Subject: folding six-rotor crop-spraying drone, 10 litres

Hello,

We supply spraying equipment to farm machinery dealers and to schools that train drone pilots. Both want a folding six-rotor spraying drone that one person can take to the field in a pick-up. We expect to sell about 2,000 a year.

The tank must hold 10 litres. Many of our customers may not fly above 25 kg at take-off, and we would like a full tank within that limit. At 25 kg it should hover for 12 minutes. With the tank full, the rotors together must lift at least twice the total weight, so that it stays steady in gusts.

It must run on the packs our dealers already stock: 44.4 V, 8 Ah, 230 x 66 x 58 mm, 2 kg, with XT90 plugs. They are changed in the field without tools.

Folded, it stands between the wheel arches of a pick-up and under its cover: at most 1.1 m by 1.0 m, and 550 mm high. Folding and unfolding need no tools either.

We need at least 4 litres a minute, thrown to both sides of the track, with the flow reported to the flight controller. The pressure side must hold 3.5 bar.

It works in air up to 40 °C, in dust, rain and its own drift of crop chemicals, and is rinsed afterwards. Students land hard on rough tracks: please allow for three times its full weight. A dealer must be able to change a broken arm or blade with hand tools.

Kind regards

The designer's answer:

**Ten litres against 25 kilograms**

Ten litres of water leaves 15 kg for everything else, and the packs take a large bite of that. One pack holds 44.4 V x 8 Ah = 355 Wh. I expect to hover on about 3.4 kW at 25 kg, so one pack lasts 6.3 minutes and two last 12.5. A third would take another 2 kg from the liquid. Two it is, in parallel: in series they would give 88.8 V, too much for a stock 48 V pump.

My dry estimate is 16.9 kg. A full tank then means 26.9 kg, over the limit. I keep the 10 litre tank for customers who may fly it full, and size everything for 26.9 kg. Hover thrust is 26.9 x 9.81 / 6 = 44 N a rotor, and twice the weight is 88 N. I aim for a little over 100 N and load the structure with 115 N.

**Propellers and drives**

Hover power falls as the propeller grows. With 500 mm propellers the 3.4 kW would become about 3.4 x 610 / 500 = 4.1 kW, and the flight ten minutes. I take 610 mm. In a regular hexagon, neighbouring rotors are as far apart as each is from the centre, so a 702 mm radius leaves 92 mm between the discs.

Each propeller needs about 1.1 N m at 4,100 rpm in hover, and 2.9 N m at 6,500 rpm for an estimated 107 N. A direct-drive outrunner of 180 rpm/V gives 0.053 N m per ampere: 30 A for its rated 1.6 N m, 57 A for its peak of 3. Hover has room; full throttle has almost none, and is for seconds only. There is no gearbox to keep clean. The bell is turned aluminium with a pressed-on steel ring. Thrust goes from the bell into the head of the shaft, through its bottom screw to the lower of two 698 bearings, and so into the motor base.

The drive board sits in a die-cast aluminium pod under its motor. The phase leads stay about 2 cm long, and a thermal pad passes the heat to a finned floor in the downwash. The pod is gasketed. The motor stays open for cooling air.

The blades fold too. An estimated 44 g blade with its centre of mass 123 mm out pulls 0.044 x 0.123 x 681² = 2.5 kN at full speed. An aluminium bush carries that into both hub and top plate, so the M5 screw only clamps. Across the eye of the filled nylon blade the mean stress is 2,500 / ((27 - 16) x 11) = 21 MPa. The edge of the hole sees two to three times that, so the blade needs an overspeed test, damp and at 40 °C.

**Folding six arms round each other**

Arms that fold down are out: the pod reaches 380 + 37 = 417 mm beyond the hinge, and the hinge is 398 mm above the ground. Folded up, they stand over 800 mm high. So they fold sideways, through 114 degrees about a vertical pin 322 mm out, and each snaps into a clip on the next hinge. The pods then lie on a radius of 432 mm, and the aircraft measures about 940 x 850 mm.

At 115 N the hinge sees 115 x 0.38 = 44 N m. A pin alone would put 1.5 kN on each lug, and its 0.1 mm of play would show as 2 to 3 mm at the rotor. Instead the outer half nests in a half-round tongue of the inner half, each half carries half a thread, and a sleeve screws over both and wedges them on a cone. The outer half and the sleeve are moulded in PA6-GF30; the sleeve's thread is turned. The inner half is die-cast in aluminium like the pod, then its nest is bored and its socket broached. The corner at the root of its tongue may reach 60 to 80 MPa at full thrust, high for damp nylon, and a break there drops the drone. At 109 g instead of 55 the six add 0.3 kg. The price is eight turns on each sleeve, where a lever would snap shut. Also, each folded pod lies where the next arm was, so the next arm must be swung most of the way in first.

Inboard of the hinge I use hexagonal 6061 tube, 32 across flats with a 2 mm wall: it can't twist in its socket and takes tapped screws. At the body's face it sees 115 x 0.57 = 66 N m, about 34 MPa. Outboard a 30 x 27 carbon tube sees 37 N m where it leaves the hinge, about 40 MPa, and weighs 70 g.

**Body, tank and legs**

The six arms meet in one moulded PA6-GF30 body. Two plates with separate clamps would also work, but at 2,000 a year I prefer one moulding that sets all six angles. An ASA canopy and belly shell close it, with a silicone gasket and a rubber collar round each arm.

The tank hangs below and the packs lie in a bay in its top, so both heavy things that change stay near the centre. The packs slide out to the rear once two hook-and-loop straps are undone. The filler sits ahead of them. The tank is rotationally moulded in HDPE, 3.2 mm thick, which gives a closed form with deep recesses. Its 33 threaded inserts are pressed hot into blind pockets, and the threaded necks are moulded apart and spin-welded on.

Four leaning legs carry the tank through clamps. Because the legs spread downward, the clamps can't slide down without bending them. Three times full weight on one skid is 26.9 x 9.81 x 3 / 2, or about 396 N a leg. At the upper bolt, 137 mm inboard of the skid, that is 54 N m, or 151 MPa in a 20 x 2 mm tube of 7075-T6.

**Spray and wiring**

Nozzles under the rotors would need hoses through the folding hinges. I put two off-centre fan nozzles under the tank instead, throwing outward. A bought 5 L/min diaphragm pump sits in a pocket of the tank's floor, with a turbine flow meter in its suction line. A hose that comes off its barb sprays or spills chemicals on people, so stainless ear clamps hold all four ends on the barbs of pump and flow meter. At 5 L/min the two tips need about 3.3 bar.

Each pack feeds a central board through its own 10 AWG lead, with 43 A in each when it hovers with a full tank. From there a 12 AWG pair, fused at 60 A, runs inside each arm and through the hinge, beside a signal pair from the flight controller, with loose turns in the carbon tube that pay out as it folds. The two satellite antennas, with their compasses, stand on masts above the arms.

**Building and mending it**

The board goes into the body first, then six complete arms, the belly shell, legs, equipped tank, avionics, packs, canopy and propellers. The canopy slides in under the antennas from ahead. To change an arm, the dealer takes off the canopy (eight screws), lifts the avionics deck (four more), unplugs two connectors and undoes two M4 screws. On the two side arms the antenna's mast has to be moved to the new arm as well. A blade comes out once its hub's top plate is off.

**Against the brief**

- Tank of 10 litres: estimated at 10.06 brim full on level ground, so a sample must be measured.
- Full tank within 25 kg: missed. It weighs 26.9 kg full; at 25 kg it carries about 8.1 kg of liquid. To ask the buyer: will that do under the limit?
- Hover of 12 minutes: missed. It is 12.5 by calculation, to flat packs and without reserve; with the usual fifth kept back, 0.8 x 12.5 = 10. To be tested. To ask the buyer: will 10 do, or should a third pack replace 2 kg of liquid?
- Twice the weight: 6 x 107 / 264 = 2.4 by calculation. At that lift an arm would draw 53 A, and each pack plug and main fuse about 160 A. The controller caps the total lift at 2.2 times the weight, or 97 N a rotor, which keeps a tenth in hand for hot air. An arm then draws 53 x (97 / 107)^1.5 = 46 A for seconds. A 40 A fuse could blow at that and stop a rotor, so the arms have 60 A fuses. Lift and fuses are to be tested, and the 90 A plugs at 160 x (97 / 107)^1.5 = 138 A. That is half as much again as their rating: unless their maker allows it for those seconds, a third pack must share the load, which brings each plug down to 92 A, about its rating.
- Folded size: met, 940 x 850 x 488 mm. Folding without tools: met. Lifting it into the pick-up alone: 16.9 kg with the packs, 12.9 without; to be tried.
- Stock packs, changed without tools: met.
- 4 L/min, even cover on both sides, and 3.5 bar: to be tested, with the hose clamps on.
- Flow reported to the flight controller: met; the meter has its own lead to it.
- Landing at three times the weight: level on one skid the legs hold by calculation, with 151 MPa where 7075-T6 yields above 450. Landing on one end of a skid loads one leg far more; that must be worked out before release, and may call for a thicker tube. Sockets, tees and body are to be tested.
- 40 °C, rain, dust and chemicals: to be tested.
- Repair with hand tools: met.

Three weak spots remain. The corner at the root of the hinge's tongue carries its 60 to 80 MPa better in aluminium, but a pore in the casting could start a crack there, so it needs a fatigue test. Only friction holds the folded blades; for rough tracks they need a strap or clip, which isn't in the model yet. And the outlet elbow is just 64 mm above hard ground, so tall stubble would reach it: a guard has to be added.

The buyer's two answers and the plug maker's hold up the moulds of tank, belly shell and body: a third pack, which the model below doesn't have, needs its own bay and its own lead through both shell and body.

design.py (build123d, millimetres) builds the pieces and their assembly, and ends with product, the parts list, where each made piece names the folder of its shop programs. Part 1 of 4:

FILE: design.py
"""Folding six-rotor spraying drone, 10 litre class. The nose points to +y; arms count anticlockwise from +x."""

from functools import cache
from math import asin, atan2, cos, degrees, hypot, pi, radians, sin, tan

from build123d import *


X, Y, Z = Vector(1, 0, 0), Vector(0, 1, 0), Vector(0, 0, 1)
ON_BASE = (Align.CENTER, Align.CENTER, Align.MIN)
CUT, APART = Mode.SUBTRACT, Mode.PRIVATE
DRAFT = 0.6
M3_CLEAR, M4_CLEAR, M5_CLEAR, M5_WASHER_T = 3.4, 4.5, 5.5, 1

# Axes
ARM_Z = 398
ARM_ANGLES = range(0, 360, 60)
ROTOR_R = 702
PIN_R, PIN_Y, FOLD = 322, 28, 114
ROTOR_ANGLES = (-28, -3, 106, 8, -58, -60)
BLADE_ANGLES = {f"blade {k}{side}": 0 for k in range(1, 7) for side in "ab"} | {"blade 1b": -12}

# Canopy and belly shell; heights from the arms' plane
SHELL_R, SHELL_END, SHELL_WALL, SHELL_DRAFT = 138, 141, 2.2, 3
SHELL_PLAN = [(SHELL_R, 32), (120, 56), (97, 103.3), (43, 134.5), (0, SHELL_END)]
# Each tier of the canopy: its crown (height, radius across, radius along), the right half of its plan at TIER_Z, and the radius in the crease at its foot
SHELF = (37, 1000, 1000)
SHOULDER = ((38, 3000, 900), [(50, -62), (170, -37), (170, 37), (50, 62)], 1.8)
CHEEK = ((55, 420, 440), [(30, -110), (82, -92), (111, -36), (108, 24), (70, 50)], 1.6)
WING = ((63, 400, 260), [(45, -50), (119, 10), (105, 56), (86, 92), (30, 110)], 1.4)
SPINE_ROWS = [(0, 71, 57), (80, 59, 43), (160, 24, -4)]  # along, height in the middle, height at SPINE_SPAN to each side
SPINE_SPAN, SPINE_WAIST, SPINE_TIP, SPINE_CREASE = 80, 77, (42, 150), 1.2
TIER_Z, TIER_DRAFT, TIER_CORNER, CREST_R, BROW_R = 20, 20, 20, 4.5, 3.4
BELLY_SIDE, BELLY_DEPTH, BELLY_CHAMFER = 29, 44, 24
ARM_PORT_D = 40
CANOPY_SCREW_R, CANOPY_SEAT, END_SCREW_Z, END_PAD = 121, 24, 6, SHELL_END - SHELL_WALL - 0.4
LAMP_W, LAMP_H, LAMP_Z = 20, 10, -10
AERIAL_AT, AERIAL_L = (9, -106), 22

# Centre body
BODY_INSET, BODY_HALF, BODY_RIM, BODY_WALL, RIB = 6.5, 23, 3.2, 3, 2
RING_RIBS, ARM_RIBS, LEG_RIB_L = (78, 96, 114), (9.5, 25), 55
GUSSET_R, GUSSET_TO = 35, 76  # the long ribs sweep down to the well's floor
WELL_AF, WELL_FLOOR, WELL_BOSS_Z, SPRUE_Y = 88, -35, -40, 18
ARM_SCREWS = (60, 96)
SOCKET_BANDS = (47, 53, 69, 87, 105, 116, 134)  # each socket closes below and above its arm in turn
BAND_LAP = 0.7  # lets the mould's halves shut on each other at 3 degrees between the bands
POST_R, POST_H, POST_ANGLES = 55, 10, (30, 150, 210, 330)
CABLE_PORT_R, CABLE_PORT_D, CABLE_PORT_ANGLES, LEAD_PORT_X, LEAD_PORT_D = 67, 12, (30, 150, 330), 14, 23
CABLE_GROMMET, LEAD_GROMMET = (8, 15), (10.7, 16)  # bore and panel hole
BUS_AF, BUS_Z, BUS_SCREW_R, BUS_SOCKET_R, BUS_TAP_Y, BOARD_T = 80, -29, 39, 27, 37, 1.6
BOARD_HOLE, PACK_PAD_Y, PACK_PAD_HOLE = 3.2, 5.5, 3.6
GASKET_T, RIB_TOP = 1.5, 42
DECK_T, TAPE_T = 1.5, 1
CONTROLLER, MODULE, MODULE_Y = (64, 44, 15), (40, 28, 12), 88
PAD_PORT = (0, -123)

# Arms; hinge lengths from the pin
HEX_AF, HEX_CORNER, HEX_WALL, HEX_FROM, HEX_TO = 32, 5, 2, 47, 315  # drawn after extruding, to 0.08 across the flats
LAND_R, LAND_W, LAND_RAMP = 12, 5, 25  # screw lands inside the hexagon
COLLAR_D, COLLAR_W, RUBBER_GRIP = 45, 6, 0.4
BARREL_D, BARREL_FROM, BORE_D = 41, -52, 27
BEAD_D, BEAD_W, FLARE_D, FLARE_L = 43, 2.5, 44, 11
HINGE_SCREWS, HINGE_SCREW_ANGLES = (-42, -22), (0, 90, 180, 270)
LUG_R, LUG_IN, LUG_OUT, PIN_D, PIN_HOLE = 6.5, 10, 19, 5, 5.1
NEST_D, NEST_FROM, NEST_TO, EDGE_R = 36, -3, 60, 1.5
CORING_FROM, CORING_TO, CORING_W = 13, 35, 4
RIVETS, RIVET_HOLE, RIVET_SINK, RIVET_HEAD = (16, 34), 3.3, 6.8, 5.6
LOCK_D, LOCK_PITCH, LOCK_FROM, LOCK_TO, LOCK_TURNS = 42, 4, 14, 44, 8
LOCK_CONE, LOCK_TAPER, LOCK_SPARE, LOCK_RELIEF = 7, 10, 2, 5
RIDGE_H, RIDGE_CREST, RIDGE_TURNS, GROOVE_ROOT, FLANK_ANGLE, THREAD_PLAY = 1.7, 0.9, 4, 1, 30, 0.2  # the flanks overlap by 1.5
SLEEVE_D, SLEEVE_L, SLEEVE_TAIL_D, SLEEVE_TAIL_L = 50, 48, 43, 6
LOCK_RING, RING_SEAT_D, RING_SEAT_W, RING_SEAT_AT = (35.5, 2), 39.4, 2.5, 37  # O-ring, squeezed by 15%
CLIP_AT, CLIP_LUG, CLIP_W, CLIP_WALL, CLIP_WAIST, CLIP_BARB, CLIP_OPEN = (-5, -31), 9, 15, 3.5, 8, 1.4, 4.2
CLIP_ANGLE, CLIP_HEEL, CLIP_HOLE = FOLD - 150, 4.6, 3.2
CLIP_PARKED = -180 - CLIP_ANGLE
TUBE_D, TUBE_WALL, TUBE_FROM, TUBE_TO = 30, 1.5, 326, 660
BUNG_L, BUNG_BORE, BUNG_SLIT, ROOT_BUNG_HOLE = 6, 9.2, 0.5, (3.5, 3)
BUNGS_AT = (HEX_FROM, 285)  # one at each end of the inner arm

# Pod and motor; heights from the arms' plane
POD_D, POD_WALL, POD_TOP, POD_FLOOR, POD_BOTTOM, FIN_H = 75, 2.4, 4, -17, -19, 2
POD_RIM, POD_GASKET_T, POD_GASKET_W = 3.2, 1, 3
ENTRY_D, ENTRY_Z, ENTRY_L, ENTRY_HEAD = 13, -6, 4.2, 16  # the lead's way into the pod
KEY_X, KEY_D = -63, 4  # a peg in the clamp sets the rotor upright on its tube
CLAMP_FROM, CLAMP_GAP, CLAMP_EAR, CAP_EAR = -82, 0.4, 5.6, 4
CLAMP_SCREWS = [(x, y) for x in (-74, -52) for y in (-21, 21)]
CLAMP_RIBS = range(-69, -56, 4)
LENS_X, LENS_L, LENS_W, LENS_H, LIGHT_X = -32, 28, 16, 8, -27
BASE_UNDER, BASE_TOP, BASE_SCREW_R, BASE_SCREW_Z = 1.5, 6, 31, -14
STATOR_D, STATOR_H, STATOR_BORE, STATOR_Z, SLOTS, POLES = 62, 15, 26, 9, 24, 28
MOTOR_D, RING_BORE, RING_Z, RING_TOP, BELL_TOP, AIR_GAP = 69.4, 66.4, 8.5, 27.5, 33, 0.3
BELL_WEB, BELL_SPIGOT, BELL_BOSS, BELL_BOSS_D, BELL_RECESS_D = 31, 25, 26, 28, 62
BELL_VENTS, BELL_VENT_W = 12, 8
SHAFT_D, SHAFT_HEAD_D, BEARING_D, BEARING_W, TOWER_TOP = 8, 11, 19, 6, 24.5  # bearing 698
SPACER_BORE, SPACER_L = SHAFT_D + 0.1, TOWER_TOP - BASE_UNDER - 2 * BEARING_W
PRELOAD_GAP = 0.6  # for a wave washer under the upper bearing
DRIVE_BOARD_D, DRIVE_PILLAR = 66, 14
DRIVE_BOARD_Z = BASE_UNDER - DRIVE_PILLAR - BOARD_T
DRIVE_POSTS = [(29, 0), (-26, 12), (-26, -12)]
HEAT_PAD, HEAT_PAD_X, HEAT_PAD_Z = (12, 34, 1.5), 11, DRIVE_BOARD_Z - 1.2
PHASE_PADS, PHASE_PAD_HOLE, PHASE_PORT_D = [(22, -12), (22, 0), (22, 12)], 2.2, 5.5
LEAD_PAD_X, LEAD_PAD_Y, LEAD_PAD_HOLE = -12, 5, 2.8

# Propeller
PROP_D, PROP_PITCH, PIVOT_R = 610, 224, 25
HUB_H, HUB_W, ROOT_T, ROOT_R, WASHER_T, PLATE_T = 8, 22, 11, 13.5, 0.5, 3
WAVE_GAP = 1.6  # a wave spring under each root, 2.8 high when free, gives 0.3 N m of friction
HUB_POST, HUB_POST_R, HUB_SCREW_R = (22, 24), 5, 10
BLADE_Z = BELL_TOP + HUB_H + WAVE_GAP + WASHER_T + ROOT_T / 2
PLATE_Z = BLADE_Z + ROOT_T / 2 + WASHER_T
ROOT_POINT, ROOT_RIM, ROOT_WEB, ROOT_NECK = 46, 2.8, 4.2, 14
# along the blade, leading edge, trailing edge, thickness, share of the full pitch angle
BLADE_ROWS = [(12, 13, -13, 5, 0), (26, 13.5, -14.5, 5.8, 0.1), (42, 15, -22, 6, 0.55), (60, 17, -31, 5.2, 0.88), (80, 18, -33, 4.5, 1), (110, 17, -31, 3.9, 1),
              (150, 15, -27, 3.4, 1), (195, 12, -22, 2.8, 1), (240, 9, -17, 2.2, 1), (266, 6, -14, 1.8, 1), (PROP_D / 2 - PIVOT_R, 0, -11, 1.4, 1)]
EDGE_T = 0.9
CAMBER, EYE_D, EYE_PLAY = 0.2, 16, 0.1
PIVOT_D, BUSH_D, BUSH_BORE, BUSH_SUNK, PIVOT_WASHER_T = 10, 9.95, 5.1, 1.5, 1.2
BUSH_L = BUSH_SUNK + PLATE_Z + PLATE_T - BELL_TOP - HUB_H
JOURNAL_LOW, JOURNAL_HIGH = BUSH_SUNK + 0.2, BUSH_L - PLATE_T - 0.2

# Masts
MAST_R, MAST_D, MAST_FROM, MAST_TO, MAST_CLAMP_W, MAST_SCREW_Y = 156, 12, 19, 78, 18, 25
ANTENNA_D, ANTENNA_Z, ANTENNA_H, ANTENNA_RIM, ANTENNA_SEAT_D = 54, 80, 10, 6, 32

# Landing gear; lengths along a leg from the skid's axis
SKID_X, SKID_L, LEG_Y, LEG_LEAN, LEG_D, LEG_WALL = 245, 450, 62, 22.5, 20, 2
CUSHION_D, CUSHION_BORE, CUSHION_L = 38, 19, 132
SKID_Z = CUSHION_D / 2
LEG_FROM, LEG_TO, LEG_BOLTS, LEG_SEAT = 11, 374, (34, 358), 14.8
TEE_D, TEE_L, TEE_H, TEE_GAP, TEE_EAR, TEE_SCREW = 26, 48, 44, 0.3, 4, 17
SOCKET_D, SOCKET_FROM, SOCKET_FLANGE = 26, 346, 3.5
SOCKET_Z = ARM_Z - BODY_HALF - SHELL_WALL
SOCKET_SCREWS = [(91, -18), (91, 18), (75, -10), (75, 10)]
TANK_CLAMP_FROM, TANK_CLAMP_L, TANK_EAR = 198, 28, 4.5

# Tank; heights from the floor
TANK_WALL, TANK_EDGE = 3.2, 9
TANK_X, TANK_REAR, TANK_BOTTOM, TANK_BELT, TANK_TOP, TRAY_Z = 160, -191, 116, 178, 270, 248
FIX_X, FIX_TOP, FIX_UNDER = 140, 198, 172
NOTCH_X, STRAP_ROOM = 55, 3  # air passes forward between the shoulders' notches as the tank fills
FILLER_Y, FILLER_D, FILLER_TOP, NOSE_R, NOSE_TOP = 186, 96, 286, 64, 262
OUTLET_Y, OUTLET_D, OUTLET_END = 98, 34, 99
BOW = ((140, TANK_BOTTOM), (252, 236))
STERN = ((-140, TANK_BOTTOM), (TANK_REAR, TANK_BELT), (-180, TANK_TOP))
INSERT_D, INSERT_KNURL, INSERT_L, END_INSERT_X = 8, 8.5, 8, 32
POCKET_L, POCKET_END_R = INSERT_L + 1, 2  # room for the melt under each insert
SEAL_T, SEAL_SQUEEZE, CAP_WALL, FILLER_SKIRT, OUTLET_SKIRT, NECK_LIP = 2, 0.4, 2.6, 18, 15, 7.5
NECK_PITCH, NECK_GROOVE, NECK_DEPTH, NECK_PLAY, NECK_LEAD_IN, GROOVE_END, CUTTER_D, SEAL_W = 4, 2.4, 1.6, 0.4, 3.5, -3, 10, 5
NECK_RIDGE, NECK_TURNS, NECK_FLANGE, NECK_FLANGE_T = (2.3, 1), 2, 5, 3
VENT_D, VENT_Z = 4, 6
VENT_BORE = 2.4  # with its lips open
SEAL_GAP = SEAL_T - SEAL_SQUEEZE
FILLER_PLACE, OUTLET_PLACE = Pos(0, FILLER_Y, FILLER_TOP + SEAL_GAP), Pos(0, OUTLET_Y, OUTLET_END - SEAL_GAP) * Rot(180, 0, 0)
TRAY_W, TRAY_FROM, TRAY_TO, TRAY_T = 164, -135, 100, 2
TRAY_SCREWS = [(0, -160), (-40, 93), (40, 93)]
SLOT_W, SHORT_SLOT, LONG_SLOT = 4.8, 2.4, 7  # slots in tray and pump bracket take up the scatter of the tank's shrinkage
PACK, PACK_Y, PACK_GAP, PACK_PAD_L = (66, 230, 58), -28, 1, 210
STRAP_W, STRAP_T, STRAP_SLOTS = 20, 1.5, (-70, -20, 30)
LOOP_CLEAR, LOOP_T, LOOP_R, LOOP_LEAN, LOOP_SEAM = 18, 4, 9, 9, (14, 34)  # the carrying loop; it is sewn on between these heights over the tray
REAR_PLATE = (83, 16, 1.5)

# Spray circuit
PUMP_FROM, PUMP_L, PUMP_W, PUMP_H, PUMP_MOTOR_D = -124, 123, 76, 52, 44
BRACKET_W, BRACKET_FROM, BRACKET_TO, BRACKET_Z, BRACKET_T, BRACKET_LIP = 95, -130, -48, 102, 2, 13
BRACKET_SCREWS = [(x, y) for x in (-42, 42) for y in (-114, -55)]
PUMP_SCREWS = [(x, y) for x in (-31, 31) for y in (-99, -70)]
HOSE_Z, PORT_Y, PORT_X, ELBOW_X, TEE_Y = 105, -20, 25, 70, 68
NOZZLE_X, NOZZLE_LUG, FAN_TWIST = 33, 15, 10
METER_L, BARB_L, HOSE_CLAMP_W, OUTLET_SWIVEL = 34, 14, 7, 90
SUCTION_D, DELIVERY_D, DRAIN_Z = 12, 8, 74
FITTING_L, FITTING_GRIP = {SUCTION_D: 29, DELIVERY_D: 23}, {SUCTION_D: 22, DELIVERY_D: 18.5}  # stock push-in fittings: centre to mouth, and the hose's depth
HOSE_STOP = FITTING_L[SUCTION_D] - FITTING_GRIP[SUCTION_D]
LINK_L = ELBOW_X - HOSE_STOP - PORT_X
METER_Y = PORT_Y + HOSE_STOP + LINK_L + METER_L / 2
DRAIN_BOSS, G_QUARTER, G_PITCH = 90, 13.2, 25.4 / 19  # G1/4 pipe thread
PLUG_PLACES = (Pos(146, -150, 291) * Rot(0, -38, 0), Pos(-153, -145, 251) * Rot(0, 0, 160))


# Features that many pieces share

def polar(r, angle):
    return r * cos(radians(angle)), r * sin(radians(angle))


def slope(angle):
    return tan(radians(angle))


def both_sides(half):
    """A closed outline from its right half."""
    return half + [(-x, y) for x, y in reversed(half) if x]


def all_round(quarter):
    """A closed outline from its first quarter."""
    return both_sides([(x, -y) for x, y in reversed(quarter)] + quarter)


def inset_points(points, by):
    """The corners of an anticlockwise outline whose sides are moved inward."""
    corners, moved = [Vector(p) for p in points], []
    for a, b, c in zip(corners[-1:] + corners, corners, corners[1:] + corners):
        m, n = Z.cross(b - a).normalized(), Z.cross(c - b).normalized()
        moved.append(tuple(b + (m + n) * (by / (1 + m.dot(n))))[:2])
    return moved


def outline(points, corner=0, plane=Plane.XY):
    with BuildSketch(plane) as sketch:
        Polygon(*points, align=None)
        if corner:
            fillet(sketch.vertices(), corner)
    face = sketch.sketch.face()
    return face if face.normal_at().dot(plane.z_dir) > 0 else -face


def oblong(x0, x1, y0, y1):
    return [(x0, y0), (x1, y0), (x1, y1), (x0, y1)]


def level(z):
    return Plane.XY.offset(z)


def hexagon(flats, corner=0, plane=Plane.XY, turn=0):
    return outline([polar(flats / 2 / cos(pi / 6), turn + a) for a in ARM_ANGLES], corner, plane)


def arm_section(grow, x):
    """The inner arm's outline, larger by grow on each side, across x."""
    return hexagon(HEX_AF + 2 * grow, HEX_CORNER + grow, Plane.YZ.offset(x))


def pegs(places, way, d, length, draft=0, mode=Mode.ADD):
    """Round bosses or holes from each place along a way; they narrow by the draft."""
    with Locations(*[Plane(Vector(at), z_dir=way) for at in places]):
        if draft:
            return Cone(d / 2, d / 2 - length * slope(draft), length, align=ON_BASE, mode=mode).solids()
        return Cylinder(d / 2, length, align=ON_BASE, mode=mode).solids()


def peg(at, way, d, length, draft=0, mode=Mode.ADD):
    pegs([at], way, d, length, draft, mode)


def drafted(face, way, draft):
    """A face drawn along a way, with its sides leaning in by the draft."""
    prism = Solid.extrude(face, way)
    sides = [side for side in prism.faces() if abs(side.normal_at().dot(way)) < 0.01]
    return prism.draft(sides, Plane(face.center(), z_dir=way), draft) if draft else prism


def pad(points, z0, z1, corner=0, draft=0, mode=Mode.ADD):
    """An outline drawn from z0 to z1; it narrows by the draft."""
    add(drafted(outline(points, corner, level(z0)), Z * (z1 - z0), draft), mode=mode)


def turned(profile, at=(0, 0, 0), way=Z, mode=Mode.ADD):
    """A profile of (radius, length) revolved about an axis."""
    across = Plane(at, z_dir=way).x_dir
    revolve(outline(profile, 0, Plane(at, x_dir=across, z_dir=across.cross(Vector(way)))), Axis(at, way), mode=mode)


def ridge(r, rise, foot, crest, lean=0.05):
    """The section of a thread that stands on radius r."""
    sunk, half = r - rise / 3, (4 * foot - crest) / 6
    return outline([(sunk, -half), (r + rise + lean, -crest / 2), (r + rise - lean, crest / 2), (sunk, half)], 0, Plane.XZ)


def helix(r, rise, pitch, turns, place, *form):
    """The turns of a right-handed thread about the z axis of a place."""
    with BuildPart() as turn:
        sweep(ridge(r, rise, *form), Edge.make_helix(pitch, pitch, r), is_frenet=True)
    return [place * Pos(0, 0, n * pitch) * turn.part for n in range(turns)]


def tube(d, bore, length, way=Z):
    with BuildPart() as piece:
        peg((0, 0, 0), way, d, length)
        peg((0, 0, 0), way, bore, length, mode=CUT)
    return piece.part


# Shells

def shell_plan(inset):
    return inset_points(all_round(SHELL_PLAN), inset)


def arch(half, top, eave, floor, y=0):
    with BuildSketch(Plane.XZ.offset(-y)) as section:
        with BuildLine():
            ThreePointArc((-half, eave), (0, top), (half, eave))
            Polyline((half, eave), (half, floor), (-half, floor), (-half, eave))
        make_face()
    return section.sketch.face()


def vault(crown, inset):
    """All that lies under a crown: an arc across the canopy, swung along it."""
    top, across, along = (size - inset for size in crown)
    half, swing = SHELL_R + 40, Axis((0, 0, top - along), X)
    return Solid.revolve(arch(half, top, top - across + (across ** 2 - half ** 2) ** 0.5, top - along).rotate(swing, -45), 90, swing)


def tier(plan, crown, inset):
    """A raised field of the canopy, with leaning flanks and a rounded crest."""
    top = crown.bounding_box().max.Z
    with BuildPart() as field:
        add(drafted(plan, Z * (top + 1 - TIER_Z), TIER_DRAFT))
        add(crown, mode=Mode.INTERSECT)
        fillet(field.faces().sort_by_distance(Z * top)[0].edges(), CREST_R - inset)
    return field.part


def spine(inset):
    """The ridge from end to end; it arches more steeply as it falls."""
    flank, (tip, end) = inset / cos(radians(TIER_DRAFT)), SPINE_TIP
    with BuildSketch(level(TIER_Z)) as plan:
        with BuildLine():
            for side in (1, -1):
                x = side * (tip - flank)
                ThreePointArc((x, -end), (side * (SPINE_WAIST - flank), 0), (x, end))
                Line((x, side * end), (-x, side * end))
        make_face()
    rows = [(y, inset * hypot(1, y / (2 * end)), top, eave) for y, top, eave in [(-y, *heights) for y, *heights in SPINE_ROWS[:0:-1]] + SPINE_ROWS]
    return tier(plan.sketch.face(), Solid.make_loft([arch(SPINE_SPAN, top - sunk, eave - sunk, -TIER_Z, y).outer_wire() for y, sunk, top, eave in rows]), inset)


@cache
def canopy_form(inset):
    """The canopy's solid form, smaller by inset: cheeks and wings on a low shelf, shoulders that run out into the side faces, and the spine into both end faces."""
    floor = -1 if inset else 0
    tiers = [(tier(outline(inset_points(both_sides(plan), inset / cos(radians(TIER_DRAFT))), TIER_CORNER - inset, level(TIER_Z)), vault(crown, inset), inset), crease)
             for crown, plan, crease in (SHOULDER, CHEEK, WING)]
    with BuildPart() as form:
        pad(oblong(-175, 175, -160, 160), floor - 1, SHELF[0] + 1)
        add(vault(SHELF, inset), mode=Mode.INTERSECT)
        for field, crease in tiers:
            add(field)
            fillet(form.edges(Select.NEW), crease + inset)
        add(spine(inset))
        foot = Compound(form.edges(Select.NEW))
        pad(shell_plan(inset), floor, SPINE_ROWS[0][1] + 1, 10 - inset, SHELL_DRAFT, Mode.INTERSECT)
        fillet([edge for edge in form.edges() if foot.distance_to(edge @ 0.5) < 0.001], SPINE_CREASE + inset)
        walls = [face for face in form.faces() if min(v.Z for v in face.vertices()) < 1]
        fillet([edge for wall in walls for edge in wall.edges() if min(v.Z for v in edge.vertices()) > TIER_Z], BROW_R - inset)
    return form.part


def arm_ports():
    with PolarLocations(SHELL_R - 1, 6):
        Cylinder(ARM_PORT_D / 2, 8, rotation=(0, 90, 0), mode=CUT)


def canopy_moulding():
    screws = [polar(CANOPY_SCREW_R, a) for a in ARM_ANGLES]
    rib_z, rib_at = BODY_HALF + GASKET_T - SEAL_SQUEEZE, BODY_INSET + BODY_RIM / 2
    with BuildPart() as rib:  # presses on the gasket
        pad(shell_plan(rib_at - 0.9), RIB_TOP, rib_z, 4, DRAFT)
        pad(shell_plan(rib_at + 0.7), rib_z, RIB_TOP, 4, DRAFT, CUT)
    with BuildPart() as room:
        add(canopy_form(SHELL_WALL))
        add(rib.part, mode=CUT)
        pegs([(*at, CANOPY_SEAT) for at in screws], Z, 11, RIB_TOP - CANOPY_SEAT, -2, CUT)
    with BuildPart() as canopy:
        add(canopy_form(0))
        add(room.part, mode=CUT)
        arm_ports()
        pegs([(*at, CANOPY_SEAT + SHELL_WALL) for at in screws], Z, 7, 16, -2, CUT)
        pegs([(*at, CANOPY_SEAT) for at in screws], Z, M3_CLEAR, SHELL_WALL, mode=CUT)
    return canopy.part


def make_canopy():
    with BuildPart() as canopy:
        add(canopy_moulding())
        for way in (Y, -Y):
            peg(way * (SHELL_END - 5) + Z * END_SCREW_Z, way, M3_CLEAR, 6, mode=CUT)
    return canopy.part


@cache
def belly_form(inset):
    """The belly's solid form, smaller by inset: upright sides, a wide chamfer, and a flat for each leg."""
    foot = [(x * (1 - (BELLY_CHAMFER + inset / 4) / SHELL_R), y * (1 - (BELLY_CHAMFER + inset / 4) / SHELL_R)) for x, y in shell_plan(0)]
    knee = BELLY_SIDE - inset / 2
    with BuildPart() as form:
        loft([outline(shell_plan(inset), 10 - inset, level(1 if inset else 0)), outline(shell_plan(inset + knee * slope(SHELL_DRAFT)), 10 - inset, level(-knee)),
              outline(foot, 10 - inset, level(inset - BELLY_DEPTH))], ruled=True)
        fillet([e for e in form.edges() if e.bounding_box().size.Z < 0.01 and e.center().Z < -1], 7 - inset)
        for side in (0, 180):
            for y in (-LEG_Y, LEG_Y):
                recess = outline(inset_points(oblong(68, 170, y - 26, y + 26), -inset), 13 + inset, level(-BELLY_DEPTH - 1))
                room = drafted(Rot(0, 0, side) * recess, Z * (BELLY_DEPTH + 1 - BODY_HALF - SHELL_WALL + inset), 2)
                add(room.fillet(SHELL_WALL / 2 + inset, room.faces().sort_by(Axis.Z)[-1].edges()), mode=CUT)
                fillet(form.edges(Select.NEW), SHELL_WALL / 2)
    return form.part


def socket_screws():
    return [(sx * x, sy * LEG_Y + y) for sx in (1, -1) for sy in (-1, 1) for x, y in SOCKET_SCREWS]


def lamp_window(y, grow=0):
    return outline(inset_points(oblong(-LAMP_W / 2, LAMP_W / 2, LAMP_Z - LAMP_H / 2, LAMP_Z + LAMP_H / 2), -grow), 3 + grow, Plane.XZ.offset(-y))


def belly_holes():
    """Each hole that is moulded through the belly: place and diameter."""
    return ([(at, M4_CLEAR) for at in socket_screws()] + [(polar(CABLE_PORT_R, a), CABLE_GROMMET[1]) for a in CABLE_PORT_ANGLES]
            + [((x, 0), LEAD_GROMMET[1]) for x in (-LEAD_PORT_X, LEAD_PORT_X)] + [(AERIAL_AT, 6.4)])


def make_belly_shell():
    with BuildPart() as belly:
        add(belly_form(0))
        add(belly_form(SHELL_WALL), mode=CUT)
        arm_ports()
        extrude(lamp_window(8 - SHELL_END), 10, mode=CUT)
        with BuildSketch(level(1 - BODY_HALF)):
            for at, d in belly_holes():
                with Locations(at):
                    Circle(d / 2)
        extrude(amount=-BELLY_DEPTH, mode=CUT)
    return belly.part


# Tank

def facet(a, b, c):
    """The plane through three points, facing away from the tank's middle."""
    a, b, c = Vector(a), Vector(b), Vector(c)
    normal = (b - a).cross(c - a)
    return Plane(a, z_dir=normal if normal.dot(a - Z * TANK_BELT) > 0 else -normal)


def end_facet(low, high):
    return facet((0, *low), (1, *low), (0, *high))


def tank_facets():
    stern, hip, shoulder, bow = (95, TANK_REAR, TANK_BELT), (TANK_X, -112, TANK_BELT), (TANK_X, 104, TANK_BELT), (70, 182, TANK_BELT)
    right = [(hip, shoulder, (131, 0, TANK_TOP)), (hip, shoulder, (68, 0, TANK_BOTTOM)), (stern, hip, (80, *STERN[2])), (stern, hip, (66, *STERN[0])),
             (shoulder, bow, (126, 104, TANK_TOP)), (shoulder, bow, (56, *BOW[0]))]
    ends = [STERN[:2], STERN[1:], BOW, ((176, TANK_BELT + 12), (124, TANK_TOP)), ((STERN[2][0], TRAY_Z + 8), (-115, TANK_TOP))]
    return [facet(*[(side * x, y, z) for x, y, z in points]) for points in right for side in (1, -1)] + [end_facet(*end) for end in ends]


def hollow(plan, z0, z1, draft, edge, grow):
    """A rounded, drafted recess from its mouth at z0 to its floor at z1, larger by grow."""
    with BuildPart() as recess:
        pad(inset_points(plan, -grow / cos(radians(draft))), z0, z1 + (grow if z1 > z0 else -grow), 0, draft)
        fillet([e for e in recess.edges() if abs(e.center().Z - z0) > 0.01], edge + grow)
    return recess.part


def tank_fixings():
    return [(x, y) for x in (FIX_X, -FIX_X) for y in ((-LEG_Y, LEG_Y) if x > 0 else (LEG_Y, -LEG_Y))]


@cache
def tank_form(inset):
    """The tank's solid form, smaller by inset."""
    over, under = TANK_TOP + 5, TANK_BOTTOM - 6
    with BuildPart() as nose:
        with BuildSketch(level(TANK_BOTTOM + 8 + inset)):
            with Locations((0, FILLER_Y - 50)):
                SlotCenterToCenter(100, 2 * (NOSE_R + 4 - inset), rotation=90)
        extrude(amount=NOSE_TOP - 2 * inset - TANK_BOTTOM - 8, taper=2)
        split(bisect_by=end_facet(*BOW).offset(-inset - 2), keep=Keep.BOTTOM)
        fillet(nose.faces().sort_by(Axis.Z)[-1].edges(), TANK_EDGE - inset)
        fillet([e for f in nose.faces().filter_by(GeomType.PLANE) if f.normal_at().Z < -0.5 for e in f.edges()], 7 - inset)
    ledges = [(oblong(114, 220, -100, 100), over, FIX_TOP, 10, 5), (oblong(102, 200, -30, 30), over, FIX_TOP + 14, 8, 5),
              *[(oblong(122, 200, y - 20, y + 20), FIX_UNDER - 28, FIX_UNDER, 10, 3.5) for y in (-LEG_Y, LEG_Y)]]
    sides = [hollow([(side * x, side * y) for x, y in plan], *shape, inset) for plan, *shape in ledges for side in (1, -1)]
    recesses = [hollow(oblong(-91, 91, -230, 110), over, TRAY_Z, 8, 4, inset),  # battery bay
                hollow(oblong(-80, 80, -94, 54), TRAY_Z + 8, TRAY_Z - STRAP_ROOM, 20, 3, inset),  # room for the straps
                *[hollow(oblong(*across, -38, 38), over, TRAY_Z - 7, 12, 4, inset) for across in ((NOTCH_X, 200), (-200, -NOTCH_X))],  # notches in the shoulders
                hollow(oblong(-29.5, 29.5, PUMP_FROM - 6, PUMP_FROM + PUMP_L + 7), under, 154, 4, 6, inset),  # pump pocket
                hollow(oblong(-21, 21, -200, -100), under, 146, 5, 4, inset),  # channel for the pump's lead
                hollow(oblong(-30, 30, 16, 46), under - 4, TANK_BOTTOM + 6, 20, 3, inset)]
    with BuildPart() as form:
        pad(oblong(-200, 200, -250, 250), TANK_BOTTOM + TANK_EDGE, TANK_TOP - TANK_EDGE)
        for plane in tank_facets():
            split(bisect_by=plane.offset(-TANK_EDGE), keep=Keep.BOTTOM)
        offset(amount=TANK_EDGE - inset, kind=Kind.ARC)
        add(nose.part)
        fillet(form.edges(Select.NEW), 2 + inset)
        add(recesses + sides, mode=CUT)
        fillet(form.edges(Select.NEW), 1.2 if inset else 3)
        pegs([(*at, FIX_UNDER) for at in tank_fixings()], Z, 6 + 2 * inset, FIX_TOP - FIX_UNDER, mode=CUT)
    return form.part


def end_insert(x, z, face):
    """The seat of an insert on one of the tank's end faces; its z points out."""
    (y0, z0), (y1, z1) = face
    return Plane((x, y0 + (y1 - y0) * (z - z0) / (z1 - z0), z), x_dir=X, z_dir=end_facet(*face).z_dir)


def nozzle_screws():
    return [(side * (NOZZLE_X + NOZZLE_LUG), TEE_Y) for side in (1, -1)]


def tank_inserts():
    """The seats of the inserts, which are set hot into blind pockets; the spare ones take accessories."""
    rise = (TANK_BELT - TANK_BOTTOM) / (TANK_X - 68)
    ends = ((STERN[1:], (236, 194)), (STERN[:2], (160, 135)), (BOW, (126, 146)))
    return ([end_insert(x, z, face) for face, heights in ends for z in heights for x in (END_INSERT_X, -END_INSERT_X)]
            + [Plane((*at, TRAY_Z)) for at in TRAY_SCREWS] + [Plane((x, y, TANK_TOP)) for x in (-102.5, 102.5) for y in (-70, 70)]
            + [Plane((*at, TANK_BOTTOM), z_dir=-Z) for at in BRACKET_SCREWS + nozzle_screws()]
            + [Plane((side * x, y, TANK_BOTTOM + (x - 68) * rise), z_dir=(side * rise, 0, -1)) for side in (1, -1) for x in (84, 138) for y in (-24, 24)])


def neck_opening(d):
    """The hole in the tank that guides a neck while it is spin-welded."""
    return d - 2 * NECK_DEPTH + 0.2


def pocket_form(grow=0):
    """An insert's pocket below its seat or, larger by the wall, the closed boss that forms round the core pin."""
    with BuildPart() as form:
        peg(Z * -grow / 2, -Z, INSERT_D + 2 * grow, POCKET_L + grow / 2)
        fillet(form.edges().sort_by(Axis.Z)[0], POCKET_END_R + grow)
    return form.part


def tank_moulding():
    with BuildPart() as tank:
        add(tank_form(0))
        add(tank_form(TANK_WALL), mode=CUT)
        with Locations(*tank_inserts()):
            add(pocket_form(TANK_WALL))
            add(pocket_form(), mode=CUT)
            Cylinder(INSERT_D / 2, TANK_WALL, mode=CUT)
    return tank.part


def make_tank():
    with BuildPart() as tank:
        add(tank_moulding())
        peg((0, FILLER_Y, NOSE_TOP), -Z, neck_opening(FILLER_D), TANK_WALL + 1, mode=CUT)
        peg((0, OUTLET_Y, TANK_BOTTOM), Z, neck_opening(OUTLET_D), TANK_WALL + 1, mode=CUT)
    return tank.part


def neck(d, high):  # moulded apart from the tank and spin-welded on
    """A neck in its cap's frame; the thread stands on a full wall, and its lower flank bears on the cap's."""
    r, top, seat, (foot, crest) = d / 2 - NECK_DEPTH, -SEAL_GAP, -SEAL_GAP - high, NECK_RIDGE
    collar = seat + NECK_FLANGE_T  # a tether ring is stretched over it
    start = GROOVE_END - (NECK_TURNS + 0.5) * NECK_PITCH - (NECK_GROOVE + CUTTER_D / d - foot + (foot - crest) * NECK_PLAY / NECK_DEPTH) / 2
    with BuildPart() as piece:
        turned([(d / 2 - NECK_LIP, top), (r, top), (r, collar + SEAL_T + 0.5), (d / 2, collar + SEAL_T), (d / 2, collar), (d / 2 + NECK_FLANGE, collar - 0.4), (d / 2 + NECK_FLANGE, seat),
                (r, seat), (r - 0.2, seat - TANK_WALL), (r - TANK_WALL + 0.2, seat - TANK_WALL), (r - TANK_WALL - 0.2, top - 3), (d / 2 - NECK_LIP + 0.1, top - 3)])
        add(helix(r, NECK_DEPTH, NECK_PITCH, NECK_TURNS, Pos(0, 0, start) * Rot(0, 0, 90), foot, crest))
    return piece.part


def make_filler_neck():
    return neck(FILLER_D, FILLER_TOP - NOSE_TOP)


def make_outlet_neck():
    return neck(OUTLET_D, TANK_BOTTOM - OUTLET_END)


# Blades

def blade_lean(row):
    """The slope of a blade's chord at one of its rows."""
    return tan(row[4] * atan2(PROP_PITCH, 2 * pi * (row[0] + PIVOT_R)))


def teardrop(inset):
    """The plan of a blade's root, smaller by inset: round behind the pivot and pointed toward the tip."""
    r, flank = ROOT_R - inset, 90 - degrees(asin(ROOT_R / ROOT_POINT))
    with BuildSketch() as plan:
        with BuildLine():
            CenterArc((0, 0), r, flank, 360 - 2 * flank)
            Polyline(polar(r, flank), (r * ROOT_POINT / ROOT_R, 0), polar(r, -flank))
        make_face()
    return plan.face()


def blade_root():
    """A deep eye whose rim runs out along the neck as two gussets."""
    with BuildPart() as root:
        add([drafted(teardrop(0), way * ROOT_T / 2, DRAFT) for way in (Z, -Z)])
        for side in (1, -1):
            split(bisect_by=Plane((HUB_W / 2, 0, side * ROOT_T / 2), z_dir=(slope(6), 0, side)), keep=Keep.BOTTOM)
        shoulder = [(0, ROOT_R - 0.1), (ROOT_NECK, ROOT_R - 0.1), (ROOT_NECK + 7, ROOT_R / 2)]  # meets the hub's post
        pad([(x, -y) for x, y in shoulder] + shoulder[::-1], 0.3 - ROOT_WEB / 2, ROOT_WEB / 2 - 0.3)
    return root.part


def blade(hand):
    """A folding blade about its pivot; hand is 1 for anticlockwise, -1 for clockwise."""
    shares = ((0, 0), (0.03, 0.42), (0.1, 0.76), (0.3, 1), (0.55, 0.83), (0.8, 0.43), (1, 0))  # aerofoil
    with BuildPart() as piece:
        for row in BLADE_ROWS:
            x, lead, trail, thick, twist = row
            chord = [(lead + (trail - lead) * along, (thick - EDGE_T) * full) for along, full in shares]
            back = [(hand * y, y * blade_lean(row) + EDGE_T / 2 + (0.5 + CAMBER * twist) * t) for y, t in chord]
            face = [(hand * y, y * blade_lean(row) - EDGE_T / 2 - (0.5 - CAMBER * twist) * t) for y, t in chord]
            with BuildSketch(Plane.YZ.offset(x)):
                with BuildLine():
                    for side in (back, face):
                        add(Edge.make_spline([Vector(p) for p in side], parameters=list(range(len(side)))))
                    Line(back[0], face[0])
                    Line(back[-1], face[-1])
                make_face()
        loft()
        add(blade_root())
        with BuildSketch() as pocket:
            add(teardrop(ROOT_RIM))
            Circle(ROOT_R - ROOT_RIM + 0.2, mode=CUT)
            fillet(pocket.vertices(), 0.7)
        add([drafted(Pos(way * ROOT_WEB / 2) * pocket.face(), way * ROOT_T, -1) for way in (Z, -Z)], mode=CUT)
        Hole(EYE_D / 2)
    return piece.part


def make_blade_ccw():
    return blade(1)


def make_blade_cw():
    return blade(-1)


def make_blade_bush():
    """Carries a blade's pull, 2.5 kN at full speed, into bores of the hub and its plate; the screw only clamps it down."""
    end, journal = BUSH_D / 2, (EYE_D - EYE_PLAY) / 2
    return round_part([(BUSH_BORE / 2, 0), (end, 0), (end, JOURNAL_LOW), (journal, JOURNAL_LOW), (journal, JOURNAL_HIGH), (end, JOURNAL_HIGH), (end, BUSH_L), (BUSH_BORE / 2, BUSH_L)])


# Centre body

def rib_cells(under):
    """The pockets between the ribs of one side of the centre body."""
    with BuildSketch() as rings:
        for r in reversed(RING_RIBS):
            RegularPolygon(r + RIB / 2, 12, major_radius=False, rotation=15)
            RegularPolygon(r - RIB / 2, 12, major_radius=False, rotation=15, mode=CUT)
        for angle in POST_ANGLES:  # the rings stop short at the waist, and where the legs are screwed on
            start = POST_R if under else RING_RIBS[1] + 6
            with Locations(Rot(0, 0, angle)):
                Polygon(*[(r, side * (r - 2 * ARM_RIBS[1]) * slope(30)) for r, side in ((start, 1), (start, -1), (SHELL_R, -1), (SHELL_R, 1))], align=None, mode=CUT)
    with BuildSketch() as cells:
        add(outline(shell_plan(BODY_INSET + BODY_RIM)))
        add(hexagon(2 * HEX_FROM, turn=30), mode=CUT)
        add(rings.sketch, mode=CUT)
        with PolarLocations(HEX_FROM + 49, 6), Locations(*[(0, side * y) for y in ARM_RIBS for side in (1, -1)]):
            Rectangle(100, RIB, mode=CUT)
        if under:
            with Locations(*[(side * x, way * (ARM_RIBS[1] + LEG_RIB_L / 2)) for x, _ in SOCKET_SCREWS[::2] for side in (1, -1) for way in (1, -1)]):
                Rectangle(RIB, LEG_RIB_L, mode=CUT)
        else:
            with Locations(*[Rot(0, 0, angle) * Pos(RING_RIBS[0] + 30, 0) for angle in POST_ANGLES]):
                Rectangle(60, RIB, mode=CUT)
    return [face for face in cells.faces() if face.area > 30]


def body_holes():
    """The holes that are moulded through the centre body."""
    return (pegs([(*polar(r, a), CANOPY_SEAT) for a in ARM_ANGLES for r in ARM_SCREWS], -Z, M4_CLEAR, 9, DRAFT, APART)
            + pegs([(*at, -BODY_WALL / 2) for at in [polar(CABLE_PORT_R, a) for a in CABLE_PORT_ANGLES] + [PAD_PORT]], Z, CABLE_PORT_D, BODY_WALL, mode=APART)
            + pegs([(x, 0, WELL_FLOOR) for x in (-LEAD_PORT_X, LEAD_PORT_X)], -Z, LEAD_PORT_D, BODY_WALL, mode=APART))


def rib_gussets():
    """They lead the arms' bending from the long ribs into the floor of the well."""
    with BuildPart() as gusset:
        pad(oblong(WELL_AF / 2 + 1, GUSSET_TO, -RIB / 2, RIB / 2), -BODY_HALF, WELL_FLOOR - BODY_WALL, 0, DRAFT)
        peg((GUSSET_TO, -RIB, -BODY_HALF - GUSSET_R), Y, 2 * GUSSET_R, 2 * RIB, mode=CUT)
    return [Rot(0, 0, a) * Pos(0, side * ARM_RIBS[1]) * gusset.part for a in ARM_ANGLES for side in (1, -1)]


def centre_body_moulding():
    posts, seats = [(*polar(POST_R, a), BODY_HALF) for a in POST_ANGLES], [(*polar(CANOPY_SCREW_R, a), CANOPY_SEAT) for a in ARM_ANGLES]
    board_screws, leg_screws = [(*polar(BUS_SCREW_R, a), BUS_Z) for a in POST_ANGLES], [(*at, -BODY_HALF) for at in socket_screws()]
    pockets = []
    for under in (False, True):
        for cell in rib_cells(under):
            x, y, _ = cell.center()
            flat_top = abs(y) < RING_RIBS[-1] and abs(x) < 5
            if under:
                pockets.append(drafted(Pos(0, 0, -BODY_HALF) * cell, Z * (2 * BODY_HALF - BODY_WALL if flat_top else BODY_HALF - BODY_WALL / 2), DRAFT))
            elif not flat_top:
                pockets.append(drafted(Pos(0, 0, BODY_HALF) * cell, Z * (BODY_WALL / 2 - BODY_HALF), DRAFT))
    with BuildPart() as barrel:
        extrude(arm_section(BODY_WALL, HEX_FROM - 1), SHELL_R - BODY_INSET - HEX_FROM)
        pegs([(r, 0, CANOPY_SEAT) for r in ARM_SCREWS], -Z, 9.5, 6, -DRAFT)
        peg(seats[0], -Z, 8, 6, -DRAFT)
    with BuildPart() as body:
        for z in (BODY_HALF, -BODY_HALF):
            pad(shell_plan(BODY_INSET - 0.25), 0, z, 0, DRAFT)
        for side in (1, -1):
            pad([(side * x, side * y) for x, y in both_sides([(3.5, END_PAD - 5), (3.5, END_PAD - 0.4), (1.5, END_PAD)])], 0, END_SCREW_Z + 4, 0, SHELL_DRAFT)
        extrude(-hexagon(2 * HEX_FROM - 1, 0, level(-BODY_HALF), 30), BODY_WALL - WELL_FLOOR - BODY_HALF, taper=DRAFT)
        extrude(-hexagon(WELL_AF, 0, level(BODY_HALF), 30), BODY_HALF - WELL_FLOOR, taper=DRAFT, mode=CUT)
        pegs(board_screws, -Z, 6.5, BUS_Z - WELL_FLOOR + 1, -DRAFT)
        pegs([(x, y, WELL_BOSS_Z) for x, y, _ in board_screws + [(0, SPRUE_Y, 0)]], Z, 7, WELL_FLOOR - WELL_BOSS_Z - 1, -2)
        pad(oblong(-LAMP_W / 2 - 5, LAMP_W / 2 + 5, -SHELL_END, 13 - SHELL_END), -BODY_HALF, -2, 0, DRAFT, CUT)
        add(pockets, mode=CUT)
        add(rib_gussets())
        add([Rot(0, 0, a) * barrel.part for a in ARM_ANGLES] + list(pegs(posts, -Z, 8, BODY_HALF, -DRAFT, APART) + pegs(leg_screws, Z, 8, BODY_HALF, -DRAFT, APART)))
        add(arm_sockets() + list(body_holes() + pegs(posts, -Z, 4, 6, mode=APART) + pegs(posts, -Z, 3.9, BODY_HALF - 1, 0.5, APART)
                                 + pegs(seats, -Z, 4, 6, mode=APART) + pegs(leg_screws, Z, 3.3, BODY_HALF - 1, 0.5, APART) + pegs(board_screws, -Z, 2.4, 8.8, 0.5, APART)), mode=CUT)
    return body.part


def socket_bands():
    """Each band of an arm's socket: where it starts and ends, and the side to which it is open."""
    return [(start, end, (-1) ** i) for i, (start, end) in enumerate(zip(SOCKET_BANDS, SOCKET_BANDS[1:]))]


def arm_sockets():
    """The room for each inner arm, with the notch for its leads in the wall of the well."""
    half, notch = arm_section(0.5, 0).bounding_box().max.Y, BORE_D / 2 - 1
    with BuildPart() as room:
        extrude(arm_section(0.1, HEX_FROM), SHELL_R - HEX_FROM)
        peg((HEX_FROM, 0, 0), -X, 2 * notch, HEX_FROM - WELL_AF / 2 + 1)
        pad(oblong(WELL_AF / 2 - 1, HEX_FROM + 1, -notch - 0.2, notch + 0.2), 0, BODY_HALF + 2, 0, -DRAFT)
        for start, end, side in socket_bands():
            pad(oblong(start - BAND_LAP, end + BAND_LAP, -half, half), 0, side * (BODY_HALF + 0.5), 0, -DRAFT)
    return [Rot(0, 0, a) * room.part for a in ARM_ANGLES]


def make_centre_body():
    with BuildPart() as body:
        add(centre_body_moulding())
        for way in (Y, -Y):
            peg(way * SHELL_END + Z * END_SCREW_Z, -way, 2.3, 12, mode=CUT)
    return body.part


def make_canopy_gasket():  # keeps out rain and spray
    with BuildPart() as gasket:
        pad(shell_plan(BODY_INSET - 0.2), 0, GASKET_T, 4)
        pad(shell_plan(BODY_INSET + BODY_RIM + 0.2), 0, GASKET_T, 3, mode=CUT)
    return gasket.part


def make_root_collar():
    """A ribbed rubber ring that closes the shells round an inner arm."""
    with BuildPart() as collar:
        with BuildSketch(Plane.YZ):
            Circle(COLLAR_D / 2)
            with PolarLocations(COLLAR_D / 2 + 0.3, 30):
                Circle(1, mode=CUT)
        extrude(amount=COLLAR_W)
        peg((0, 0, 0), -X, ARM_PORT_D, BODY_INSET - 0.3)
        extrude(arm_section(-RUBBER_GRIP, -BODY_INSET), BODY_INSET + COLLAR_W, mode=CUT)
    return collar.part


def make_deck():
    x, y = polar(POST_R, POST_ANGLES[0])
    with BuildPart() as deck:
        pad(all_round([(x + 6, y + 6), (x - 6, y + 6), (x - 14, CONTROLLER[1] / 2)]), 0, DECK_T, 3)
        pegs([polar(POST_R, a) for a in POST_ANGLES], Z, M3_CLEAR, DECK_T, mode=CUT)
    return deck.part


def make_distribution_board():
    with BuildPart() as board:
        extrude(hexagon(BUS_AF, turn=30), BOARD_T)
        pegs([polar(BUS_SCREW_R, a) for a in POST_ANGLES], Z, BOARD_HOLE, BOARD_T, mode=CUT)
        pegs([(sx * LEAD_PORT_X, sy * PACK_PAD_Y) for sx in (1, -1) for sy in (1, -1)], Z, PACK_PAD_HOLE, BOARD_T, mode=CUT)
    return board.part


# Arms

def hinge_screw_ways():
    return [Vector(0, -sin(radians(a)), cos(radians(a))) for a in HINGE_SCREW_ANGLES]


def arm_bore(grow=0):
    """The hollow of the inner arm; the land under each row of screws is blended in, so that the lead slides over it."""
    half = LAND_W / 2 - grow * slope(LAND_RAMP / 2)
    ramp = [(LAND_R + grow, half), (LAND_R + grow + LAND_R * slope(LAND_RAMP), half + LAND_R)]
    with BuildSketch() as bore:
        add(hexagon(HEX_AF - 2 * HEX_WALL + 2 * grow))
        with PolarLocations(0, len(HINGE_SCREW_ANGLES)):
            Polygon(*[(x, -y) for x, y in ramp], *ramp[::-1], align=None, mode=CUT)
        fillet(bore.vertices(), 1.2)
    return bore.face()


def make_inner_arm():
    with BuildPart() as arm:
        extrude(arm_section(0, 0), HEX_TO - HEX_FROM)
        extrude(along_arm(0) * arm_bore(), HEX_TO - HEX_FROM, X, mode=CUT)
        pegs([(r - HEX_FROM, 0, 0) for r in ARM_SCREWS], Z, 4, HEX_AF, mode=CUT)
        for way in hinge_screw_ways():
            pegs([(PIN_R + x - HEX_FROM, 0, 0) for x in HINGE_SCREWS], way, 3, HEX_AF, mode=CUT)
    return arm.part


CLIP_PLACE = Pos(*CLIP_AT) * Rot(0, 0, CLIP_ANGLE)

def clip_lug():
    """The stowage clip swivels on this, between a flat that aims it at the folded arm and one that parks it along its own."""
    flat = CLIP_HEEL - 0.02
    with BuildSketch() as plan:
        with Locations(CLIP_AT):
            Circle(CLIP_HEEL - 0.3)
            Rectangle(2 * flat, -CLIP_AT[1] - NEST_D / 2, align=(Align.CENTER, Align.MIN))
        with Locations(CLIP_PLACE):
            Rectangle(flat, flat, align=Align.MIN)
    return plan.face()


def along_arm(x):
    return Location(Plane.YZ.offset(x))


def lock_cone(x):
    """The radius of the cone on which the sleeve wedges the two hinge halves together."""
    return LOCK_D / 2 - (x - LOCK_TO + LOCK_CONE) * slope(LOCK_TAPER)


def nest_radius(x):
    """The outer hinge lies in the tongue without play; behind the pin its root is a cone that seats in the barrel."""
    return NEST_D / 2 - (LOCK_TO - max(x, 0)) * slope(DRAFT) + min(x, 0) * slope(LOCK_TAPER)


def lock_turns(r, crest, x, turns, lean):
    return helix(r, RIDGE_H, LOCK_PITCH, turns, along_arm(x), crest + 2 * RIDGE_H * slope(FLANK_ANGLE), crest, lean)


def lock_thread():
    """The threaded boss, with its cone, of which each hinge half keeps one side."""
    peg(X * FLARE_L, X, LOCK_D, LOCK_TO - LOCK_CONE - FLARE_L)
    peg(X * (LOCK_TO - LOCK_CONE), X, LOCK_D, LOCK_CONE, LOCK_TAPER)
    add(lock_turns(LOCK_D / 2, RIDGE_CREST, LOCK_FROM + LOCK_PITCH / 2, RIDGE_TURNS, 0.05))


def with_lands(room, tube_size, width):
    """A drafted socket, less four straight lands that hold its tube from floor to mouth."""
    with BuildPart() as lands:
        with BuildSketch(Plane.YZ):
            Rectangle(2 * BARREL_D, width)
            Rectangle(width, 2 * BARREL_D)
        extrude(amount=2 * NEST_TO, both=True)
        add(tube_size, mode=CUT)
    return room - lands.part


def round_lead_edge(hinge, x):
    """The edge over which the lead bends when the arm is folded."""
    fillet([e for e in hinge.edges().filter_by(GeomType.CIRCLE) if abs(e.radius - BORE_D / 2) < 0.01 and abs(e.arc_center.X - x) < 0.01], EDGE_R)


def inner_hinge_casting():
    """The barrel on the hexagon, two pin lugs, the clip's lug, and the tongue with half of the lock thread; nest and socket are drawn as cut to size."""
    r, floor, seat = BARREL_D / 2, HEX_TO - PIN_R, NEST_FROM - 0.4
    socket = with_lands(drafted(arm_section(0.1, floor), X * BARREL_FROM, -0.5), drafted(arm_section(0, 0), X * 2 * BARREL_FROM, 0), LAND_W)
    pockets = [[(-5.4, 10), (-2.2, 10), (-2.2, 22), (-3.8, 22.5)], [(-14, 10), (-7.4, 10), (-5.6, 23.4), (-6.6, 24.2)], [(-17, 10), (-16, 10), (-7.6, 26), (-7.6, 29.8), (-15.6, 27.8), (-17, 18)]]
    with BuildPart() as lugs:
        for side in (1, -1):
            pad([(-19, 6), (-0.2, 6), (-0.2, PIN_Y), (-2.6, PIN_Y + 5.4), (-17.4, PIN_Y + 1.6), (-19, 18)], side * LUG_IN, side * LUG_OUT, 0, DRAFT)
            peg((0, PIN_Y, side * LUG_IN), Z * side, 2 * LUG_R, LUG_OUT - LUG_IN, DRAFT)
            for pocket in pockets:
                pad(pocket, side * LUG_OUT, side * (LUG_IN + 3.5), 0, 1, CUT)
    with BuildPart() as hinge:
        lock_thread()
        turned([(0, 0), (FLARE_D / 2, 0), (LOCK_D / 2, FLARE_L), (0, FLARE_L)], way=X)
        split(bisect_by=Plane.XZ)
        turned([(0, BARREL_FROM), (BEAD_D / 2, BARREL_FROM), (BEAD_D / 2, BARREL_FROM + BEAD_W), (r, BARREL_FROM + BEAD_W + 1), (r, -FLARE_L), (FLARE_D / 2, NEST_FROM),
                (FLARE_D / 2, 0), (0, 0)], way=X)
        add(lugs.part)
        for side in (1, -1):
            peg((sum(HINGE_SCREWS) / 2, 0, side * (r - 2)), Z * side, 11, 2.3, 2)
            add(drafted(clip_lug(), Z * side * CLIP_LUG, DRAFT))
            split(bisect_by=Plane((BARREL_FROM, 0, 0), z_dir=(1, 0, -side * slope(DRAFT))))
        pad(oblong(-FLARE_L, 0, PIN_Y - LUG_R - 0.4, PIN_Y), -LUG_IN, LUG_IN, mode=CUT)
        add(socket, mode=CUT)
        turned([(0, floor), (BORE_D / 2, floor), (BORE_D / 2, seat), *[(nest_radius(x), x) for x in (seat, 0, LOCK_TO)], (0, LOCK_TO)], way=X, mode=CUT)
        round_lead_edge(hinge, seat)
        for way in (Z, -Z):
            peg(Y * PIN_Y + way * LUG_OUT, -way, PIN_D - 0.2, LUG_OUT - LUG_IN, DRAFT, CUT)
            peg(Vector(CLIP_AT) + way * CLIP_LUG, -way, M3_CLEAR, CLIP_LUG, DRAFT, CUT)
            pad([(CLIP_AT[0] + x, CLIP_AT[1] + y) for x, y in oblong(-2.2, 2.2, 4, 10)], way.Z * CLIP_LUG, way.Z, 0.6, 1, CUT)
    return hinge.part


def make_inner_hinge():
    with BuildPart() as hinge:
        add(inner_hinge_casting())
        peg((0, PIN_Y, -LUG_OUT), Z, PIN_HOLE, 2 * LUG_OUT, mode=CUT)
        for way in hinge_screw_ways():
            pegs([(x, 0, 0) for x in HINGE_SCREWS], way, M3_CLEAR, BARREL_D / 2 + 1, mode=CUT)
    return hinge.part


def outer_hinge_moulding():
    """The socket of the carbon tube, with the knuckle and the other half of the lock thread, which stands off the tongue so that the sleeve draws the nest home."""
    floor, r = TUBE_FROM - PIN_R, NEST_D / 2
    with BuildPart() as room:
        peg(X * floor, X, TUBE_D + 0.2, NEST_TO, -0.5)
    socket = with_lands(room.part, Solid.make_cylinder(TUBE_D / 2 + 0.03, 2 * NEST_TO, Plane.YZ), LAND_W)
    with BuildPart() as hinge:
        lock_thread()
        split(bisect_by=Plane.XZ.offset(-CLAMP_GAP), keep=Keep.BOTTOM)
        add(drafted(outline(oblong(CORING_FROM, CORING_TO, -CORING_W / 2, CORING_W / 2), 0, Plane.XZ.offset(-r - 0.5)), Y * 5, -2), mode=CUT)
        turned([(BORE_D / 2, NEST_FROM), *[(nest_radius(x), x) for x in (NEST_FROM, 0, LOCK_TO)], (r, NEST_TO - 1.5), (r - 0.5, NEST_TO), (BORE_D / 2, NEST_TO)], way=X)
        for side in (1, -1):
            pad([(1.5, 12), (12, 12), (12, 20), (5, PIN_Y + 3.8), (1.5, PIN_Y)], 0, side * (LUG_IN - 0.1), 0, DRAFT)
            peg((0, PIN_Y, 0), Z * side, 2 * LUG_R, LUG_IN - 0.1, DRAFT)
            pad([(4, 18.4), (9.5, 18.4), (9.5, 20), (6.5, 24.5), (4, 22)], side * LUG_IN, side * 1.5, 0, 1, CUT)
        for z in (-LUG_IN / 2, 0, LUG_IN / 2):
            pad(oblong(-LUG_R, LUG_R, PIN_Y + LUG_R - 1.5, PIN_Y + LUG_R + 1), z - 0.9, z + 0.9, mode=CUT)
        peg((0, 0, 0), X, BORE_D, floor, mode=CUT)
        add(socket, mode=CUT)
        round_lead_edge(hinge, NEST_FROM)
        for way in (Z, -Z):
            peg(Y * PIN_Y + way * LUG_IN, -way, PIN_D - 0.2, LUG_IN, DRAFT, CUT)
    return hinge.part


def make_outer_hinge():
    with BuildPart() as hinge:
        add(outer_hinge_moulding())
        peg((0, PIN_Y, -LUG_IN), Z, PIN_HOLE, 2 * LUG_IN, mode=CUT)
        with Locations(*[Plane((x, -NEST_D / 2, 0), z_dir=-Y) for x in RIVETS]):
            CounterSinkHole(RIVET_HOLE / 2, RIVET_SINK / 2, 5, 90)
    return hinge.part


def make_carbon_tube():
    """Bought cut and drilled in one jig: two holes for the hinge's rivets and one for the pod's peg."""
    with BuildPart() as piece:
        add(tube(TUBE_D, TUBE_D - 2 * TUBE_WALL, TUBE_TO - TUBE_FROM, X))
        pegs([(PIN_R + x - TUBE_FROM, 0, 0) for x in RIVETS], -Y, RIVET_HOLE, TUBE_D, mode=CUT)
        peg((ROTOR_R + KEY_X - TUBE_FROM, 0, 0), -Z, KEY_D, TUBE_D, mode=CUT)
    return piece.part


SLEEVE_BORE_R, SLEEVE_CONE = LOCK_D / 2 + THREAD_PLAY, LOCK_TO - LOCK_CONE - LOCK_FROM
SLEEVE_GROOVE_AT = (GROOVE_ROOT - RIDGE_CREST - LOCK_PITCH) / 2 + THREAD_PLAY * slope(FLANK_ANGLE) - 0.02  # the loaded flanks touch
SLEEVE_LEAD_IN = 1
RELIEF_R = SLEEVE_BORE_R + RIDGE_H + 0.05
RELIEF_RAMP = [(RELIEF_R - back, SLEEVE_CONE - LOCK_RELIEF - back) for back in (2, 0)]  # the thread runs out on this chamfer, without a feather edge


def lock_sleeve_moulding():
    r, tail, deep, bore = SLEEVE_D / 2, SLEEVE_L - SLEEVE_TAIL_L, LOCK_TO + LOCK_SPARE - LOCK_FROM, NEST_D / 2 + 0.15
    with BuildPart() as sleeve:
        turned([(SLEEVE_BORE_R + RIDGE_H + 0.2, 0), (r + 0.7, 0), (r + 0.6, 3), (r + 0.1, 3), (r - 0.2, deep - 4), (SLEEVE_TAIL_D / 2 + 0.5, tail - 2), (SLEEVE_TAIL_D / 2 + 0.4, tail),
                (SLEEVE_TAIL_D / 2, tail), (SLEEVE_TAIL_D / 2 - 0.1, SLEEVE_L), (bore, SLEEVE_L), (bore + 0.15, deep + 3), *[(lock_cone(LOCK_FROM + x), x) for x in (deep, SLEEVE_CONE)],
                (SLEEVE_BORE_R + 0.02, SLEEVE_LEAD_IN), (SLEEVE_BORE_R + RIDGE_H + 0.1, SLEEVE_LEAD_IN)], way=X)
        pegs([(3, *polar(r - 0.35, a)) for a in range(0, 360, 15)], X, 1.8, deep - 7.5, DRAFT)
        pegs([(tail, *polar(SLEEVE_TAIL_D / 2 - 0.3, a)) for a in range(3, 360, 6)], X, 1.3, SLEEVE_TAIL_L - 0.5, DRAFT)
    return sleeve.part


def make_lock_sleeve():  # the thread is turned for want of an unscrewing core
    with BuildPart() as sleeve:
        add(lock_sleeve_moulding())
        turned([(0, RELIEF_RAMP[0][1]), *RELIEF_RAMP, (RELIEF_R, SLEEVE_CONE), (0, SLEEVE_CONE)], way=X, mode=CUT)
        peg(X * RING_SEAT_AT, X, RING_SEAT_D, RING_SEAT_W, mode=CUT)
        for turn in lock_turns(SLEEVE_BORE_R, GROOVE_ROOT, SLEEVE_GROOVE_AT, RIDGE_TURNS + 2, 0):
            add(turn.split(Plane.YZ.offset(SLEEVE_CONE - 1), Keep.BOTTOM), mode=CUT)
    return sleeve.part
